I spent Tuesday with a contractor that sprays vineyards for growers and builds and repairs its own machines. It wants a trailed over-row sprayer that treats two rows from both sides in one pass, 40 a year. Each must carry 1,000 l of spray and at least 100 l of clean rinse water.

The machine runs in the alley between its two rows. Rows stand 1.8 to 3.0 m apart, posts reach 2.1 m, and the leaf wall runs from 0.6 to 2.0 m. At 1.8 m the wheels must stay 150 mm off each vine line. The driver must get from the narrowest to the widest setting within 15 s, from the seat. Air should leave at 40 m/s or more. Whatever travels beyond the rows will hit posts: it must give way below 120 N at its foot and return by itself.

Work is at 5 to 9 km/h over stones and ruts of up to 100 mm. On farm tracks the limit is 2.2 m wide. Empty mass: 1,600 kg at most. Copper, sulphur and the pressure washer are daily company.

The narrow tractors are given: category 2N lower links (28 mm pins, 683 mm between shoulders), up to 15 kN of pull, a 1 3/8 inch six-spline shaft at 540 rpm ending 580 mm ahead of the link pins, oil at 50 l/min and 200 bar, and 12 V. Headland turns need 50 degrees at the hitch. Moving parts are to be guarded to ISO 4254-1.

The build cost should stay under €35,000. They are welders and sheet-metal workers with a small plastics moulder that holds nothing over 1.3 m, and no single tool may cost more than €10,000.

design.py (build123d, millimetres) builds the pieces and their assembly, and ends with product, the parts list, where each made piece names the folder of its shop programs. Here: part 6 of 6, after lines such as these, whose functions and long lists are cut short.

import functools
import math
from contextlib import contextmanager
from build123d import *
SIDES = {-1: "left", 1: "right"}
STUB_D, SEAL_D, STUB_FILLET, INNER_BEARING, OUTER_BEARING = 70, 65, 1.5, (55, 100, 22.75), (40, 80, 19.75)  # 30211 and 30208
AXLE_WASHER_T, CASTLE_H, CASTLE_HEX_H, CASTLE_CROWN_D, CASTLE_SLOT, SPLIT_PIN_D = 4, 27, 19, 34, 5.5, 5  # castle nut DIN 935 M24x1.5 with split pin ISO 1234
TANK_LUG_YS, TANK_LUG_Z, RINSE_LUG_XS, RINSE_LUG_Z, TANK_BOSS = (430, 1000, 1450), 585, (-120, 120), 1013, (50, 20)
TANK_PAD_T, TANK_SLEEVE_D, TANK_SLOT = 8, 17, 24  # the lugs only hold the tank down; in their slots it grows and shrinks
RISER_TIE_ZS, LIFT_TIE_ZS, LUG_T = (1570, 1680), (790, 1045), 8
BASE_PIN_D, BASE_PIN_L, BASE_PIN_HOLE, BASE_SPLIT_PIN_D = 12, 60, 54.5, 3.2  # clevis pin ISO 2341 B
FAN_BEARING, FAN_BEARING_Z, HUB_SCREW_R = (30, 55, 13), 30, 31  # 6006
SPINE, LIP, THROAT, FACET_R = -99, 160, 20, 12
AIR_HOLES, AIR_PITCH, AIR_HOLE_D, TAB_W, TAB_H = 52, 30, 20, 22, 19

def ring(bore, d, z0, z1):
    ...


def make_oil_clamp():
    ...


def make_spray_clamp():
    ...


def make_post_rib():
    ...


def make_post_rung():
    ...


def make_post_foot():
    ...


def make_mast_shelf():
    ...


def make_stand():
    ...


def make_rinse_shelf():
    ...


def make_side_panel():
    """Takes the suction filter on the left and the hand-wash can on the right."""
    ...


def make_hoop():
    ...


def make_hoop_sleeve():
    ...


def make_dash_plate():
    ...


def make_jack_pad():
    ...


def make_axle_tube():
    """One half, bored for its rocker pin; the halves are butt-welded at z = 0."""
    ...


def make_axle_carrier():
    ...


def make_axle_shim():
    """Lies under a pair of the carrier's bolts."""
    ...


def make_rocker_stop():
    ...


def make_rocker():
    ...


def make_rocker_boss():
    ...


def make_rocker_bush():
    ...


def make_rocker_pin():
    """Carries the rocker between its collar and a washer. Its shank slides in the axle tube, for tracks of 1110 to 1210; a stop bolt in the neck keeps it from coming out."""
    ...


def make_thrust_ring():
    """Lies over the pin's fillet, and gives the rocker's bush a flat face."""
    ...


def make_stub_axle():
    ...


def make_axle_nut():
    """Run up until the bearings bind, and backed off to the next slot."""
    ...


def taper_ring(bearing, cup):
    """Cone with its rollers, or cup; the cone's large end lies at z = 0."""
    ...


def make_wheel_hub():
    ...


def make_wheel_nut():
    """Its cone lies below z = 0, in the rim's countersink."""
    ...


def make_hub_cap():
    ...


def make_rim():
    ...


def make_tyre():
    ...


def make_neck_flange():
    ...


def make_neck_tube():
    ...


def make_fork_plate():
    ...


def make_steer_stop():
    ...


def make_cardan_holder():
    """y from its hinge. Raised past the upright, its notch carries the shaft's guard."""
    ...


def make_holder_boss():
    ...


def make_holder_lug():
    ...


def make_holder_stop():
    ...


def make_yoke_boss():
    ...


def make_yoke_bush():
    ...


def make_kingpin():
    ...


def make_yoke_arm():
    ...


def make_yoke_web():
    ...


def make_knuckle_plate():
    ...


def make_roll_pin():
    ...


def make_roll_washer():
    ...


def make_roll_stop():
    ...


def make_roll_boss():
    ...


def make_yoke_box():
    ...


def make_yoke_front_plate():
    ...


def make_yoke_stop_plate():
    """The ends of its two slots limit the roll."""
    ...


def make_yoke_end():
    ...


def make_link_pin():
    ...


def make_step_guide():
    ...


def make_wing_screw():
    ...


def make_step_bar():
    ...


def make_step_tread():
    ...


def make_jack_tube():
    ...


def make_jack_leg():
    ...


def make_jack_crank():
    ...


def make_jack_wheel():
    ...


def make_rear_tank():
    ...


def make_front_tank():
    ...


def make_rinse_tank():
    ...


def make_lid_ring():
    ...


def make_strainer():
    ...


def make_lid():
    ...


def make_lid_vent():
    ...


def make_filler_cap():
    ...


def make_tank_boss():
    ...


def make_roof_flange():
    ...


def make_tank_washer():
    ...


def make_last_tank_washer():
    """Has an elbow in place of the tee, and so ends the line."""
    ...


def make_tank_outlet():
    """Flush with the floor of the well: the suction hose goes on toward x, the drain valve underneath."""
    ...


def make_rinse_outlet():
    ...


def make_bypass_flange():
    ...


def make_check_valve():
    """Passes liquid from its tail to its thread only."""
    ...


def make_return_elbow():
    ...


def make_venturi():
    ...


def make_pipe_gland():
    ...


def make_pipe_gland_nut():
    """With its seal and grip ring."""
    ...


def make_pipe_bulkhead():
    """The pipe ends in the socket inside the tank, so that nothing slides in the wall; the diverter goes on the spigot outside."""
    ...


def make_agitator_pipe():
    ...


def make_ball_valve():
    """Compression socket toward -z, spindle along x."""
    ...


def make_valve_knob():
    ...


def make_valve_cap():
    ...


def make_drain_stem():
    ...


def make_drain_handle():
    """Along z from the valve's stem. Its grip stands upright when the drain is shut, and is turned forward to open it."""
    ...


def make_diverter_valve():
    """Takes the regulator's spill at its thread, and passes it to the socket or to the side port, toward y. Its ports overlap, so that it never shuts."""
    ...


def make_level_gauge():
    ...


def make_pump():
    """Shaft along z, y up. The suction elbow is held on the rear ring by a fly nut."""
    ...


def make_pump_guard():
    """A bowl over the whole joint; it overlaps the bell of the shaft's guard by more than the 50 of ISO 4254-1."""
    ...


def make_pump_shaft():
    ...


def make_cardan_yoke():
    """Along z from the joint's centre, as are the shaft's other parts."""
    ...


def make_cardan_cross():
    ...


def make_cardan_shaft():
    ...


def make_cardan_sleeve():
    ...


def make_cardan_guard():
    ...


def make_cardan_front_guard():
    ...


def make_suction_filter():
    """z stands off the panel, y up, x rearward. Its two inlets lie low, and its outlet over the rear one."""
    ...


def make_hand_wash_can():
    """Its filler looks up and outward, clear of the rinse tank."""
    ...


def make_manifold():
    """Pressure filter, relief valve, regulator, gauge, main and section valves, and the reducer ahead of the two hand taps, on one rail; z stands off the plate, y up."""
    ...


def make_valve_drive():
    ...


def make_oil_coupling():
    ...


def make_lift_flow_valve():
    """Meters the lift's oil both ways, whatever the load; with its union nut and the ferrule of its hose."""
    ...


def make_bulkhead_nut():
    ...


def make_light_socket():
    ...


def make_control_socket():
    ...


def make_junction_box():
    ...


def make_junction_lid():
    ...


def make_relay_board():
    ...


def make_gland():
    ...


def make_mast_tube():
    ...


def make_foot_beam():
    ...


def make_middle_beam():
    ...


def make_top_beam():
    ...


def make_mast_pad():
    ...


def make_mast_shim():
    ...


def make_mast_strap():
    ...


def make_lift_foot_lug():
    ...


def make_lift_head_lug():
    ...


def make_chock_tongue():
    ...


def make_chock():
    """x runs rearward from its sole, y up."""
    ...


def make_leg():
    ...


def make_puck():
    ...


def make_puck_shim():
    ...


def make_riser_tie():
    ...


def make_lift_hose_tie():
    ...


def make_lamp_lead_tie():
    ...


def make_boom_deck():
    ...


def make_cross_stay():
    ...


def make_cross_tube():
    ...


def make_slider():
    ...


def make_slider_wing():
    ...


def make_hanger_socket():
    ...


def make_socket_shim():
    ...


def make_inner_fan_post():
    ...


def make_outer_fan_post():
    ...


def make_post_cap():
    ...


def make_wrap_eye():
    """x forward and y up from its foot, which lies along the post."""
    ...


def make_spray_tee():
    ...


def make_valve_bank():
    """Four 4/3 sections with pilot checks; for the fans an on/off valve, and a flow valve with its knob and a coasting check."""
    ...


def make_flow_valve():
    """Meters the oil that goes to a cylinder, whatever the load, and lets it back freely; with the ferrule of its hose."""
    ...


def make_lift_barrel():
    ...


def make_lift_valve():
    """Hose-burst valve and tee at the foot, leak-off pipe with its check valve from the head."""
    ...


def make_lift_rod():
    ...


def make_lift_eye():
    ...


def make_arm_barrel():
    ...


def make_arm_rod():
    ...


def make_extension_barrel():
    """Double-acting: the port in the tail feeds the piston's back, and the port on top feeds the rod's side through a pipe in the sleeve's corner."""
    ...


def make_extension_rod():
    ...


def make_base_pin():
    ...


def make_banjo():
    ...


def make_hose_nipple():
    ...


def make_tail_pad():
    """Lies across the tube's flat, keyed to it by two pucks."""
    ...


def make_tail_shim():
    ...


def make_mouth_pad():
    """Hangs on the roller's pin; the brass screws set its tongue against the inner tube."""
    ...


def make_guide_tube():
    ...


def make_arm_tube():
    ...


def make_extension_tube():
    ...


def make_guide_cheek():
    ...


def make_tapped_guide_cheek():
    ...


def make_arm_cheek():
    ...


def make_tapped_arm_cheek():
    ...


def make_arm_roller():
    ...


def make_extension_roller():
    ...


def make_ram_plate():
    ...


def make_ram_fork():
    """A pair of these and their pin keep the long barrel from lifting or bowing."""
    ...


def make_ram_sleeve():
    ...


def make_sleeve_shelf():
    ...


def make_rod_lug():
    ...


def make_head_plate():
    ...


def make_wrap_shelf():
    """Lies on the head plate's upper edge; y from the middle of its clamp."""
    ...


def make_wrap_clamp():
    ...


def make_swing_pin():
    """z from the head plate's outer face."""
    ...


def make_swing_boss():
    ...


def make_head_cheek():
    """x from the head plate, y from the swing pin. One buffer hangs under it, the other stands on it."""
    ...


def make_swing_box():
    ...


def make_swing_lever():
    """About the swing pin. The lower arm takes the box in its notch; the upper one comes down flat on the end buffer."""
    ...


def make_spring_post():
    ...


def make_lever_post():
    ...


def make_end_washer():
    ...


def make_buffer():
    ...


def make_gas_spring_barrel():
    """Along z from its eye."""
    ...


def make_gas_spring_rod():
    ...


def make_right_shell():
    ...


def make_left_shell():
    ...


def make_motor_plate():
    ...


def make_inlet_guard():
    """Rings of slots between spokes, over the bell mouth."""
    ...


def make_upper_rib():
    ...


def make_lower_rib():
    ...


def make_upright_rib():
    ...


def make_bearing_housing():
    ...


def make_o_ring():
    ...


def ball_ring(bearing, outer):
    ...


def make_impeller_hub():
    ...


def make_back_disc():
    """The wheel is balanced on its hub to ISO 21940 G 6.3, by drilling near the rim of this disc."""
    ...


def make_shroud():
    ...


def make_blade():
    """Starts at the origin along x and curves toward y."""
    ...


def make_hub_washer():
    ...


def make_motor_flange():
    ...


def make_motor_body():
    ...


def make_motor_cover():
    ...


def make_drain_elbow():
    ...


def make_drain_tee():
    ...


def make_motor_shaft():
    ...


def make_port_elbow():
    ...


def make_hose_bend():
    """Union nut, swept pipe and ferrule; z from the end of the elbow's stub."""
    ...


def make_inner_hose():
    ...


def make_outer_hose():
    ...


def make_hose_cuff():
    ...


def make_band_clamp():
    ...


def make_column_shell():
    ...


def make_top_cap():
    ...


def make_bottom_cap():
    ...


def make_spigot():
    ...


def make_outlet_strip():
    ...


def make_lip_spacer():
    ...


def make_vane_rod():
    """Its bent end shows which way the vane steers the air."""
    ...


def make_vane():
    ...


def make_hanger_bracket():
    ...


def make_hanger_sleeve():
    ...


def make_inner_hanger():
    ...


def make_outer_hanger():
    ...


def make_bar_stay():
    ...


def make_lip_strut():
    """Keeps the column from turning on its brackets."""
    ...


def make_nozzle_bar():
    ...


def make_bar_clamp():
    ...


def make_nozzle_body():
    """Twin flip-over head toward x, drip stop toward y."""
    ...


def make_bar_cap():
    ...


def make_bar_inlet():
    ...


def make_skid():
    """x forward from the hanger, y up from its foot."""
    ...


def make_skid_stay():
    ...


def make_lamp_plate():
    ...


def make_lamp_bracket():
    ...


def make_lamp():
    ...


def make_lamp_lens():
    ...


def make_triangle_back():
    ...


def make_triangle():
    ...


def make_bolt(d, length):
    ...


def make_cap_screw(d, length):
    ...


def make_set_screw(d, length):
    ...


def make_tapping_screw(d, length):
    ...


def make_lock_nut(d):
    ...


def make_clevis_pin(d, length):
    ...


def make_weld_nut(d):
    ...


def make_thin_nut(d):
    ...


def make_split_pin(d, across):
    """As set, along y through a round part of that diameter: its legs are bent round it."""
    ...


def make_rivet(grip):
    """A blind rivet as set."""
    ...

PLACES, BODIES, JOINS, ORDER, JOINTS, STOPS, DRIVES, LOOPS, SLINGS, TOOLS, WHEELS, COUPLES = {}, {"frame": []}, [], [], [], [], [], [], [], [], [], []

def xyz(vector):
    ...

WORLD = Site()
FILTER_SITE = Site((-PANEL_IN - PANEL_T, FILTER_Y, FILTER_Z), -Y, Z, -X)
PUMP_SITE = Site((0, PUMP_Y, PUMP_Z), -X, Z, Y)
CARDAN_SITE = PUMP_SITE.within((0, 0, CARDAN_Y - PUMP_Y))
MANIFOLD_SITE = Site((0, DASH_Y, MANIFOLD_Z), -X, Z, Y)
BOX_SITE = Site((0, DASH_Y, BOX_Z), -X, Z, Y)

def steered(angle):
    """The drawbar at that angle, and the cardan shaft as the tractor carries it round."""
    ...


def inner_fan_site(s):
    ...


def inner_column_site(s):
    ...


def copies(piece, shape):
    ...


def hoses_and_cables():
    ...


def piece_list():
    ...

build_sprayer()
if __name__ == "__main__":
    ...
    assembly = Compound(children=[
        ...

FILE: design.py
        *copies("Post rib", make_post_rib()),  # Post rib
        *copies("Post rung", make_post_rung()),  # Post rung
        *copies("Post foot", make_post_foot()),  # Post foot
        *copies("Stand", make_stand()),  # Stand
        *copies("Side panel", make_side_panel()),  # Side panel
        *copies("Mast shelf", make_mast_shelf()),  # Mast shelf
        *copies("Rinse shelf", make_rinse_shelf()),  # Rinse shelf
        *copies("Hoop", make_hoop()),  # Hoop
        *copies("Hoop sleeve", make_hoop_sleeve()),  # Hoop sleeve
        *copies("Jack pad", make_jack_pad()),  # Jack pad
        *copies("Step guide", make_step_guide()),  # Step guide
        *copies("Spray clamp", make_spray_clamp()),  # Spray clamp
        *copies("Oil clamp", make_oil_clamp()),  # Oil clamp
        *copies("Axle tube", make_axle_tube()),  # Axle tube
        *copies("Axle carrier", make_axle_carrier()),  # Axle carrier
        *copies("Axle shim", make_axle_shim()),  # Axle shim
        *copies("Rocker stop", make_rocker_stop()),  # Rocker stop
        *copies("Rocker pin", make_rocker_pin()),  # Rocker pin
        *copies("Thrust ring", make_thrust_ring()),  # Thrust ring
        *copies("Rocker", make_rocker()),  # Rocker
        *copies("Rocker boss", make_rocker_boss()),  # Rocker boss
        *copies("Stub axle", make_stub_axle()),  # Stub axle
        *copies("Rocker bush", make_rocker_bush()),  # Rocker bush
        *copies("Wheel hub", make_wheel_hub()),  # Wheel hub
        *copies("Inner cup", taper_ring(INNER_BEARING, True)),  # Inner cup
        *copies("Inner cone", taper_ring(INNER_BEARING, False)),  # Inner cone
        *copies("Outer cup", taper_ring(OUTER_BEARING, True)),  # Outer cup
        *copies("Outer cone", taper_ring(OUTER_BEARING, False)),  # Outer cone
        *copies("Hub seal", ring(SEAL_D, INNER_BEARING[1], 0, 10)),  # Hub seal
        *copies("Axle washer", ring(25, 56, 0, AXLE_WASHER_T)),  # Axle washer
        *copies("Axle nut", make_axle_nut()),  # Axle nut
        *copies("Hub cap", make_hub_cap()),  # Hub cap
        *copies("Tyre", make_tyre()),  # Tyre
        *copies("Rim", make_rim()),  # Rim
        *copies("Wheel nut", make_wheel_nut()),  # Wheel nut
        *copies("Suction filter", make_suction_filter()),  # Suction filter
        *copies("Hand wash can", make_hand_wash_can()),  # Hand wash can
        *copies("Pump shaft", make_pump_shaft()),  # Pump shaft
        *copies("Pump", make_pump()),  # Pump
        *copies("Pump guard", make_pump_guard()),  # Pump guard
        *copies("Neck flange", make_neck_flange()),  # Neck flange
        *copies("Neck tube", make_neck_tube()),  # Neck tube
        *copies("Fork plate", make_fork_plate()),  # Fork plate
        *copies("Steer stop", make_steer_stop()),  # Steer stop
        *copies("Cardan holder", make_cardan_holder()),  # Cardan holder
        *copies("Holder boss", make_holder_boss()),  # Holder boss
        *copies("Holder lug", make_holder_lug()),  # Holder lug
        *copies("Holder stop", make_holder_stop()),  # Holder stop
        *copies("Yoke boss", make_yoke_boss()),  # Yoke boss
        *copies("Yoke web", make_yoke_web()),  # Yoke web
        *copies("Knuckle plate", make_knuckle_plate()),  # Knuckle plate
        *copies("Roll pin", make_roll_pin()),  # Roll pin
        *copies("Roll washer", make_roll_washer()),  # Roll washer
        *copies("Roll stop", make_roll_stop()),  # Roll stop
        *copies("Roll boss", make_roll_boss()),  # Roll boss
        *copies("Yoke box", make_yoke_box()),  # Yoke box
        *copies("Yoke stop plate", make_yoke_stop_plate()),  # Yoke stop plate
        *copies("Yoke front plate", make_yoke_front_plate()),  # Yoke front plate
        *copies("Yoke arm", make_yoke_arm()),  # Yoke arm
        *copies("Yoke end", make_yoke_end()),  # Yoke end
        *copies("Link pin", make_link_pin()),  # Link pin
        *copies("Yoke bush", make_yoke_bush()),  # Yoke bush
        *copies("Kingpin", make_kingpin()),  # Kingpin
        *copies("Step bar", make_step_bar()),  # Step bar
        *copies("Step tread", make_step_tread()),  # Step tread
        *copies("Wing screw", make_wing_screw()),  # Wing screw
        *copies("Jack tube", make_jack_tube()),  # Jack tube
        *copies("Jack leg", make_jack_leg()),  # Jack leg
        *copies("Jack crank", make_jack_crank()),  # Jack crank
        *copies("Jack wheel", make_jack_wheel()),  # Jack wheel
        *copies("Rear tank", make_rear_tank()),  # Rear tank
        *copies("Front tank", make_front_tank()),  # Front tank
        *copies("Tank boss", make_tank_boss()),  # Tank boss
        *copies("Tank pad", ring(TANK_SLEEVE_D, TANK_BOSS[0], 0, TANK_PAD_T)),  # Tank pad
        *copies("Tank sleeve", ring(13, TANK_SLEEVE_D, 0, TANK_PAD_T + LUG_T)),  # Tank sleeve
        *copies("Tank outlet", make_tank_outlet()),  # Tank outlet
        *copies("Venturi", make_venturi()),  # Venturi
        *copies("Bypass flange", make_bypass_flange()),  # Bypass flange
        *copies("Check valve", make_check_valve()),  # Check valve
        *copies("Rinse outlet", make_rinse_outlet()),  # Rinse outlet
        *copies("Return elbow", make_return_elbow()),  # Return elbow
        *copies("Pipe bulkhead", make_pipe_bulkhead()),  # Pipe bulkhead
        *copies("Pipe gland", make_pipe_gland()),  # Pipe gland
        *copies("Pipe gland nut", make_pipe_gland_nut()),  # Pipe gland nut
        *copies("Agitator pipe", make_agitator_pipe()),  # Agitator pipe
        *copies("Ball valve", make_ball_valve()),  # Ball valve
        *copies("Valve knob", make_valve_knob()),  # Valve knob
        *copies("Valve cap", make_valve_cap()),  # Valve cap
        *copies("Drain valve", make_ball_valve()),  # Drain valve
        *copies("Drain stem", make_drain_stem()),  # Drain stem
        *copies("Drain handle", make_drain_handle()),  # Drain handle
        *copies("Diverter valve", make_diverter_valve()),  # Diverter valve
        *copies("Diverter knob", make_valve_knob()),  # Diverter knob
        *copies("Roof flange", make_roof_flange()),  # Roof flange
        *copies("Tank washer", make_tank_washer()),  # Tank washer
        *copies("Last tank washer", make_last_tank_washer()),  # Last tank washer
        *copies("Level gauge", make_level_gauge()),  # Level gauge
        *copies("Lid ring", make_lid_ring()),  # Lid ring
        *copies("Strainer", make_strainer()),  # Strainer
        *copies("Lid", make_lid()),  # Lid
        *copies("Lid vent", make_lid_vent()),  # Lid vent
        *copies("Rinse tank", make_rinse_tank()),  # Rinse tank
        *copies("Filler cap", make_filler_cap()),  # Filler cap
        *copies("Cardan yoke", make_cardan_yoke()),  # Cardan yoke
        *copies("Cardan cross", make_cardan_cross()),  # Cardan cross
        *copies("Cardan shaft", make_cardan_shaft()),  # Cardan shaft
        *copies("Cardan sleeve", make_cardan_sleeve()),  # Cardan sleeve
        *copies("Cardan guard", make_cardan_guard()),  # Cardan guard
        *copies("Cardan front guard", make_cardan_front_guard()),  # Cardan front guard
        *copies("Dash plate", make_dash_plate()),  # Dash plate
        *copies("Manifold", make_manifold()),  # Manifold
        *copies("Valve drive", make_valve_drive()),  # Valve drive
        *copies("Junction box", make_junction_box()),  # Junction box
        *copies("Gland", make_gland()),  # Gland
        *copies("Relay board", make_relay_board()),  # Relay board
        *copies("Junction lid", make_junction_lid()),  # Junction lid
        *copies("Oil coupling", make_oil_coupling()),  # Oil coupling
        *copies("Bulkhead nut", make_bulkhead_nut()),  # Bulkhead nut
        *copies("Lift coupling", make_oil_coupling()),  # Lift coupling
        *copies("Lift flow valve", make_lift_flow_valve()),  # Lift flow valve
        *copies("Light socket", make_light_socket()),  # Light socket
        *copies("Control socket", make_control_socket()),  # Control socket
        *copies("Mast tube", make_mast_tube()),  # Mast tube
        *copies("Foot beam", make_foot_beam()),  # Foot beam
        *copies("Middle beam", make_middle_beam()),  # Middle beam
        *copies("Top beam", make_top_beam()),  # Top beam
        *copies("Lift foot lug", make_lift_foot_lug()),  # Lift foot lug
        *copies("Chock tongue", make_chock_tongue()),  # Chock tongue
        *copies("Mast pad", make_mast_pad()),  # Mast pad
        *copies("Mast shim", make_mast_shim()),  # Mast shim
        *copies("Mast strap", make_mast_strap()),  # Mast strap
        *copies("Riser tie", make_riser_tie()),  # Riser tie
        *copies("Lift hose tie", make_lift_hose_tie()),  # Lift hose tie
        *copies("Chock", make_chock()),  # Chock
        *copies("Boom deck", make_boom_deck()),  # Boom deck
        *copies("Leg", make_leg()),  # Leg
        *copies("Lift head lug", make_lift_head_lug()),  # Lift head lug
        *copies("Cross stay", make_cross_stay()),  # Cross stay
        *copies("Cross tube", make_cross_tube()),  # Cross tube
        *copies("Guide tube", make_guide_tube()),  # Guide tube
        *copies("Guide cheek", make_guide_cheek()),  # Guide cheek
        *copies("Tapped guide cheek", make_tapped_guide_cheek()),  # Tapped guide cheek
        *copies("Ram plate", make_ram_plate()),  # Ram plate
        *copies("Ram fork", make_ram_fork()),  # Ram fork
        *copies("Post cap", make_post_cap()),  # Post cap
        *copies("Wrap eye", make_wrap_eye()),  # Wrap eye
        *copies("Inner fan post", make_inner_fan_post()),  # Inner fan post
        *copies("Puck", make_puck()),  # Puck

        *copies("Puck shim", make_puck_shim()),  # Puck shim
        *copies("Spray tee", make_spray_tee()),  # Spray tee
        *copies("Valve bank", make_valve_bank()),  # Valve bank
        *copies("Flow valve", make_flow_valve()),  # Flow valve
        *copies("Lift barrel", make_lift_barrel()),  # Lift barrel
        *copies("Lift valve", make_lift_valve()),  # Lift valve
        *copies("Lift rod", make_lift_rod()),  # Lift rod
        *copies("Lift eye", make_lift_eye()),  # Lift eye
        *copies("Slider", make_slider()),  # Slider
        *copies("Hanger socket", make_hanger_socket()),  # Hanger socket
        *copies("Socket shim", make_socket_shim()),  # Socket shim
        *copies("Slider wing", make_slider_wing()),  # Slider wing
        *copies("Arm tube", make_arm_tube()),  # Arm tube
        *copies("Arm cheek", make_arm_cheek()),  # Arm cheek
        *copies("Tapped arm cheek", make_tapped_arm_cheek()),  # Tapped arm cheek
        *copies("Sleeve shelf", make_sleeve_shelf()),  # Sleeve shelf
        *copies("Ram sleeve", make_ram_sleeve()),  # Ram sleeve
        *copies("Tail pad", make_tail_pad()),  # Tail pad
        *copies("Tail shim", make_tail_shim()),  # Tail shim
        *copies("Mouth pad", make_mouth_pad()),  # Mouth pad
        *copies("Arm roller", make_arm_roller()),  # Arm roller
        *copies("Extension tube", make_extension_tube()),  # Extension tube
        *copies("Head plate", make_head_plate()),  # Head plate
        *copies("Rod lug", make_rod_lug()),  # Rod lug
        *copies("Outer fan post", make_outer_fan_post()),  # Outer fan post
        *copies("Swing pin", make_swing_pin()),  # Swing pin
        *copies("Spring post", make_spring_post()),  # Spring post
        *copies("Head cheek", make_head_cheek()),  # Head cheek
        *copies("Wrap shelf", make_wrap_shelf()),  # Wrap shelf
        *copies("Wrap clamp", make_wrap_clamp()),  # Wrap clamp
        *copies("Buffer", make_buffer()),  # Buffer
        *copies("Arm rod", make_arm_rod()),  # Arm rod
        *copies("Arm barrel", make_arm_barrel()),  # Arm barrel
        *copies("Extension rod", make_extension_rod()),  # Extension rod
        *copies("Extension roller", make_extension_roller()),  # Extension roller
        *copies("Extension barrel", make_extension_barrel()),  # Extension barrel
        *copies("Base pin", make_base_pin()),  # Base pin
        *copies("Banjo", make_banjo()),  # Banjo
        *copies("Hose nipple", make_hose_nipple()),  # Hose nipple
        *copies("Vane rod", make_vane_rod()),  # Vane rod
        *copies("Top cap", make_top_cap()),  # Top cap
        *copies("Spigot", make_spigot()),  # Spigot
        *copies("Vane", make_vane()),  # Vane
        *copies("Bottom cap", make_bottom_cap()),  # Bottom cap
        *copies("Outlet strip", make_outlet_strip()),  # Outlet strip
        *copies("Lip spacer", make_lip_spacer()),  # Lip spacer
        *copies("Column shell", make_column_shell()),  # Column shell
        *copies("Hanger bracket", make_hanger_bracket()),  # Hanger bracket
        *copies("Inner hanger", make_inner_hanger()),  # Inner hanger
        *copies("Hanger sleeve", make_hanger_sleeve()),  # Hanger sleeve
        *copies("Lip strut", make_lip_strut()),  # Lip strut
        *copies("Nozzle bar", make_nozzle_bar()),  # Nozzle bar
        *copies("Nozzle body", make_nozzle_body()),  # Nozzle body
        *copies("Bar clamp", make_bar_clamp()),  # Bar clamp
        *copies("Bar cap", make_bar_cap()),  # Bar cap
        *copies("Bar inlet", make_bar_inlet()),  # Bar inlet
        *copies("Bar stay", make_bar_stay()),  # Bar stay
        *copies("Inner hose", make_inner_hose()),  # Inner hose
        *copies("Hose cuff", make_hose_cuff()),  # Hose cuff
        *copies("Band clamp", make_band_clamp()),  # Band clamp
        *copies("Motor plate", make_motor_plate()),  # Motor plate
        *copies("Upper rib", make_upper_rib()),  # Upper rib
        *copies("Lower rib", make_lower_rib()),  # Lower rib
        *copies("Upright rib", make_upright_rib()),  # Upright rib
        *copies("Bearing housing", make_bearing_housing()),  # Bearing housing
        *copies("O-ring", make_o_ring()),  # O-ring
        *copies("Motor shaft", make_motor_shaft()),  # Motor shaft
        *copies("Fan bearing inner", ball_ring(FAN_BEARING, False)),  # Fan bearing inner
        *copies("Fan bearing outer", ball_ring(FAN_BEARING, True)),  # Fan bearing outer
        *copies("Motor body", make_motor_body()),  # Motor body
        *copies("Motor flange", make_motor_flange()),  # Motor flange
        *copies("Motor cover", make_motor_cover()),  # Motor cover
        *copies("Port elbow", make_port_elbow()),  # Port elbow
        *copies("Hose bend", make_hose_bend()),  # Hose bend
        *copies("Drain tee", make_drain_tee()),  # Drain tee
        *copies("Drain elbow", make_drain_elbow()),  # Drain elbow
        *copies("Right shell", make_right_shell()),  # Right shell
        *copies("Back disc", make_back_disc()),  # Back disc
        *copies("Blade", make_blade()),  # Blade
        *copies("Shroud", make_shroud()),  # Shroud
        *copies("Impeller hub", make_impeller_hub()),  # Impeller hub
        *copies("Hub washer", make_hub_washer()),  # Hub washer
        *copies("Left shell", make_left_shell()),  # Left shell
        *copies("Inlet guard", make_inlet_guard()),  # Inlet guard
        *copies("Lamp plate", make_lamp_plate()),  # Lamp plate
        *copies("Lamp bracket", make_lamp_bracket()),  # Lamp bracket
        *copies("Lamp", make_lamp()),  # Lamp
        *copies("Lamp lens", make_lamp_lens()),  # Lamp lens
        *copies("Lamp lead tie", make_lamp_lead_tie()),  # Lamp lead tie
        *copies("Triangle back", make_triangle_back()),  # Triangle back
        *copies("Triangle", make_triangle()),  # Triangle
        *copies("Outer hanger", make_outer_hanger()),  # Outer hanger
        *copies("Swing box", make_swing_box()),  # Swing box
        *copies("Swing lever", make_swing_lever()),  # Swing lever
        *copies("Swing boss", make_swing_boss()),  # Swing boss
        *copies("Lever post", make_lever_post()),  # Lever post
        *copies("Skid stay", make_skid_stay()),  # Skid stay
        *copies("Skid", make_skid()),  # Skid
        *copies("End washer", make_end_washer()),  # End washer
        *copies("Gas spring barrel", make_gas_spring_barrel()),  # Gas spring barrel
        *copies("Gas spring rod", make_gas_spring_rod()),  # Gas spring rod
        *copies("Outer hose", make_outer_hose()),  # Outer hose
        *copies("Bolt M5x35", make_bolt(5, 35)),  # Bolt M5x35
        *copies("Bolt M6x30", make_bolt(6, 30)),  # Bolt M6x30
        *copies("Bolt M6x55", make_bolt(6, 55)),  # Bolt M6x55
        *copies("Bolt M6x80", make_bolt(6, 80)),  # Bolt M6x80
        *copies("Bolt M6x130", make_bolt(6, 130)),  # Bolt M6x130
        *copies("Bolt M6x140", make_bolt(6, 140)),  # Bolt M6x140
        *copies("Bolt M8x16", make_bolt(8, 16)),  # Bolt M8x16
        *copies("Bolt M8x20", make_bolt(8, 20)),  # Bolt M8x20
        *copies("Bolt M8x25", make_bolt(8, 25)),  # Bolt M8x25
        *copies("Bolt M8x45", make_bolt(8, 45)),  # Bolt M8x45
        *copies("Bolt M8x55", make_bolt(8, 55)),  # Bolt M8x55
        *copies("Bolt M8x60", make_bolt(8, 60)),  # Bolt M8x60
        *copies("Bolt M8x70", make_bolt(8, 70)),  # Bolt M8x70
        *copies("Bolt M10x20", make_bolt(10, 20)),  # Bolt M10x20
        *copies("Bolt M10x25", make_bolt(10, 25)),  # Bolt M10x25
        *copies("Bolt M10x65", make_bolt(10, 65)),  # Bolt M10x65
        *copies("Bolt M10x70", make_bolt(10, 70)),  # Bolt M10x70
        *copies("Bolt M12x20", make_bolt(12, 20)),  # Bolt M12x20
        *copies("Bolt M12x25", make_bolt(12, 25)),  # Bolt M12x25
        *copies("Bolt M12x30", make_bolt(12, 30)),  # Bolt M12x30
        *copies("Bolt M12x35", make_bolt(12, 35)),  # Bolt M12x35
        *copies("Bolt M12x45", make_bolt(12, 45)),  # Bolt M12x45
        *copies("Bolt M16x30", make_bolt(16, 30)),  # Bolt M16x30
        *copies("Bolt M16x120", make_bolt(16, 120)),  # Bolt M16x120
        *copies("Bolt M20x65", make_bolt(20, 65)),  # Bolt M20x65
        *copies("Brass screw M10x20", make_set_screw(10, 20)),  # Brass screw M10x20
        *copies("Brass screw M20x25", make_set_screw(20, 25)),  # Brass screw M20x25
        *copies("Brass screw M20x35", make_set_screw(20, 35)),  # Brass screw M20x35
        *copies("Cap screw M3x8", make_cap_screw(3, 8)),  # Cap screw M3x8
        *copies("Cap screw M4x12", make_cap_screw(4, 12)),  # Cap screw M4x12
        *copies("Cap screw M5x8", make_cap_screw(5, 8)),  # Cap screw M5x8
        *copies("Cap screw M5x10", make_cap_screw(5, 10)),  # Cap screw M5x10
        *copies("Cap screw M5x12", make_cap_screw(5, 12)),  # Cap screw M5x12
        *copies("Cap screw M5x20", make_cap_screw(5, 20)),  # Cap screw M5x20
        *copies("Cap screw M6x10", make_cap_screw(6, 10)),  # Cap screw M6x10
        *copies("Cap screw M6x12", make_cap_screw(6, 12)),  # Cap screw M6x12
        *copies("Cap screw M8x30", make_cap_screw(8, 30)),  # Cap screw M8x30
        *copies("Clevis pin 12x40", make_clevis_pin(12, 40)),  # Clevis pin 12x40
        *copies("Clevis pin 12x60", make_clevis_pin(12, 60)),  # Clevis pin 12x60
        *copies("Clevis pin 12x65", make_clevis_pin(12, 65)),  # Clevis pin 12x65
        *copies("Clevis pin 16x85", make_clevis_pin(16, 85)),  # Clevis pin 16x85
        *copies("Clevis pin 16x100", make_clevis_pin(16, 100)),  # Clevis pin 16x100
        *copies("Clevis pin 20x65", make_clevis_pin(20, 65)),  # Clevis pin 20x65
        *copies("Lock nut M5", make_lock_nut(5)),  # Lock nut M5
        *copies("Lock nut M6", make_lock_nut(6)),  # Lock nut M6
        *copies("Lock nut M8", make_lock_nut(8)),  # Lock nut M8
        *copies("Lock nut M10", make_lock_nut(10)),  # Lock nut M10
        *copies("Lock nut M12", make_lock_nut(12)),  # Lock nut M12
        *copies("Lock nut M16", make_lock_nut(16)),  # Lock nut M16
        *copies("Lock nut M20", make_lock_nut(20)),  # Lock nut M20
        *copies("Lock nut M24", make_lock_nut(24)),  # Lock nut M24
        *copies("Rivet grip 3", make_rivet(3)),  # Rivet grip 3
        *copies("Rivet grip 6", make_rivet(6)),  # Rivet grip 6
        *copies("Set screw M10x12", make_set_screw(10, 12)),  # Set screw M10x12
        *copies("Split pin 3.2x20", make_split_pin(BASE_SPLIT_PIN_D, BASE_PIN_D)),  # Split pin 3.2x20
        *copies("Split pin 5x45", make_split_pin(SPLIT_PIN_D, CASTLE_CROWN_D)),  # Split pin 5x45
        *copies("Tapping screw 4.8x16", make_tapping_screw(4.8, 16)),  # Tapping screw 4.8x16
        *copies("Thin nut M8", make_thin_nut(8)),  # Thin nut M8
        *copies("Thin nut M12", make_thin_nut(12)),  # Thin nut M12
        *copies("Thin nut M16", make_thin_nut(16)),  # Thin nut M16
        *copies("Washer M10", ring(10.5, 20, 0, 2)),  # Washer M10
        *copies("Washer M12", ring(13, 24, 0, 2.5)),  # Washer M12
        *copies("Weld nut M10", make_weld_nut(10)),  # Weld nut M10
        *copies("Weld nut M12", make_weld_nut(12)),  # Weld nut M12
        *copies("Weld nut M20", make_weld_nut(20)),  # Weld nut M20
        *copies("Wide washer M12", ring(13, 37, 0, 3)),  # Wide washer M12
        *copies("Wide washer M24", ring(26, 72, 0, 5)),  # Wide washer M24
    ])
    product = {
        "name": "Trailed two-row over-row vineyard sprayer, 1000 l",
        "yearly": 40,
        "pieces": piece_list(),
        "bodies": BODIES,
        "joins": JOINS,
        "joints": JOINTS,
        "stops": STOPS,
        "couples": COUPLES,
        "drives": DRIVES,  # a cylinder's brake is the oil that its valves lock in
        "tools": TOOLS,
        "loops": LOOPS,
        "slings": SLINGS,
        "rolls": {"along": [0, 1, 0], "wheels": WHEELS},
        # Oil: tractor, 50 l/min at 200 bar -> pressure coupling -> valve bank -> tank coupling; case drains -> bank -> drain coupling.
        #   With the fan valve on, the priority valve gives the flow set on its knob, up to 35 l/min, to the four fan motors in series, left to right; they take 4 x 43 = 172 bar, and hoses, couplings and bank about 20.
        #   With it off, the fans coast to rest on their check valve and all the oil is there for the cylinders; what these don't take is bypassed to tank.
        #   Four 4/3 sections feed the arm and extension cylinders, each port through a flow valve set for 100 mm/s: arms 5.8 and 3.5 l/min, extensions 3.7 and 1.4.
        #   The lift has one line of its own from a tractor spool, through a flow valve that passes 8 l/min either way.
        # Spray: tank's well or rinse tank, each by a 38 hose -> suction filter -> pump, 150 l/min at 50 bar -> manifold -> two section valves -> tees -> four nozzle bars; at 6 bar, through the reducer, venturi and tank washers.
        #   The regulator spills through the diverter valve, which never shuts, into the agitator pipe or the return elbow; the relief and main valves spill through the bypass, which has no tap.
        #   Both returns enter by non-return valves, so that the pressure filter can be opened on a full tank once the suction filter and the venturi's tap are shut.
        #   The drain valve hangs under the well, with its handle 500 to the right. Every hose is held on its barbed tail by a clip
        # 12 V, 16 A: cab control box -> control socket -> supply and switch leads -> junction box, fuse 10 A -> relays K1 to K3 -> main and section valve drives, 1 A each (valve lead);
        #   regulator drive, 1 A, and the bank's nine coils, 2.5 A each, the fans' and two more at a time, are switched in the cab (valve lead, boom lead); their cores are spliced in the box and not drawn
        # 12 V, 1 A: tractor lights -> light socket -> two LED lamps (lamp leads).
        # Stop: the cab's master switch drops K1 to K3, whose resting contacts drive the spray valves shut, and frees the bank's coils: the spools centre and the fan valve shuts.
        #   The tractor's clutch stops the pump.
        "cables": hoses_and_cables(),
        "order": ORDER,
        "carries": [{"on": ["Rear tank-1", "Front tank-1"], "newtons": 10000}, {"on": ["Rinse tank-1"], "newtons": 1400}, {"on": ["Step tread-1"], "newtons": 1000}],
        "show": [
            {"move": {"lift": 300, "left arm": -500, "right arm": -585, "left extension": -135, **steered(35), "yoke roll": 8}, "seconds": 1.5},
            {"move": {"lift": 0, "left arm": 0, "right arm": 0, "left extension": 200, "right extension": 335, **steered(0), "yoke roll": 0}, "seconds": 1.5},
            {"move": {"roll": 900, "pump": 1080, "rear guard": -1080, "front guard": -1080, **{f"{side} {row} fan": 2160 for side in SIDES.values() for row in ("inner", "outer")}}, "seconds": 2.5, "steady": True},
            {"move": {"right breakaway": 20}, "seconds": 0.4},
            {"move": {"right breakaway": 0}, "seconds": 0.8},
        ],
        "spec": {
            "grams": 1451000,  # empty, with its hoses and oil
            "volts": 12,
            "loads": [{"in": "Nozzle bar-1", "bar": 50}] + [{"on": f"Link pin-{k}", "newtons": 7500, "way": [0, 1, 0]} for k in (1, 2)],
            "flows": [{"of": "air", "bar": 0.03, "in": xyz(inner_fan_site(1).point((0, 50, -45))), "out": xyz(inner_column_site(1).point((LIP - 8, 0, AIR_PITCH / 2))), "bore": 15}],
        },
    }
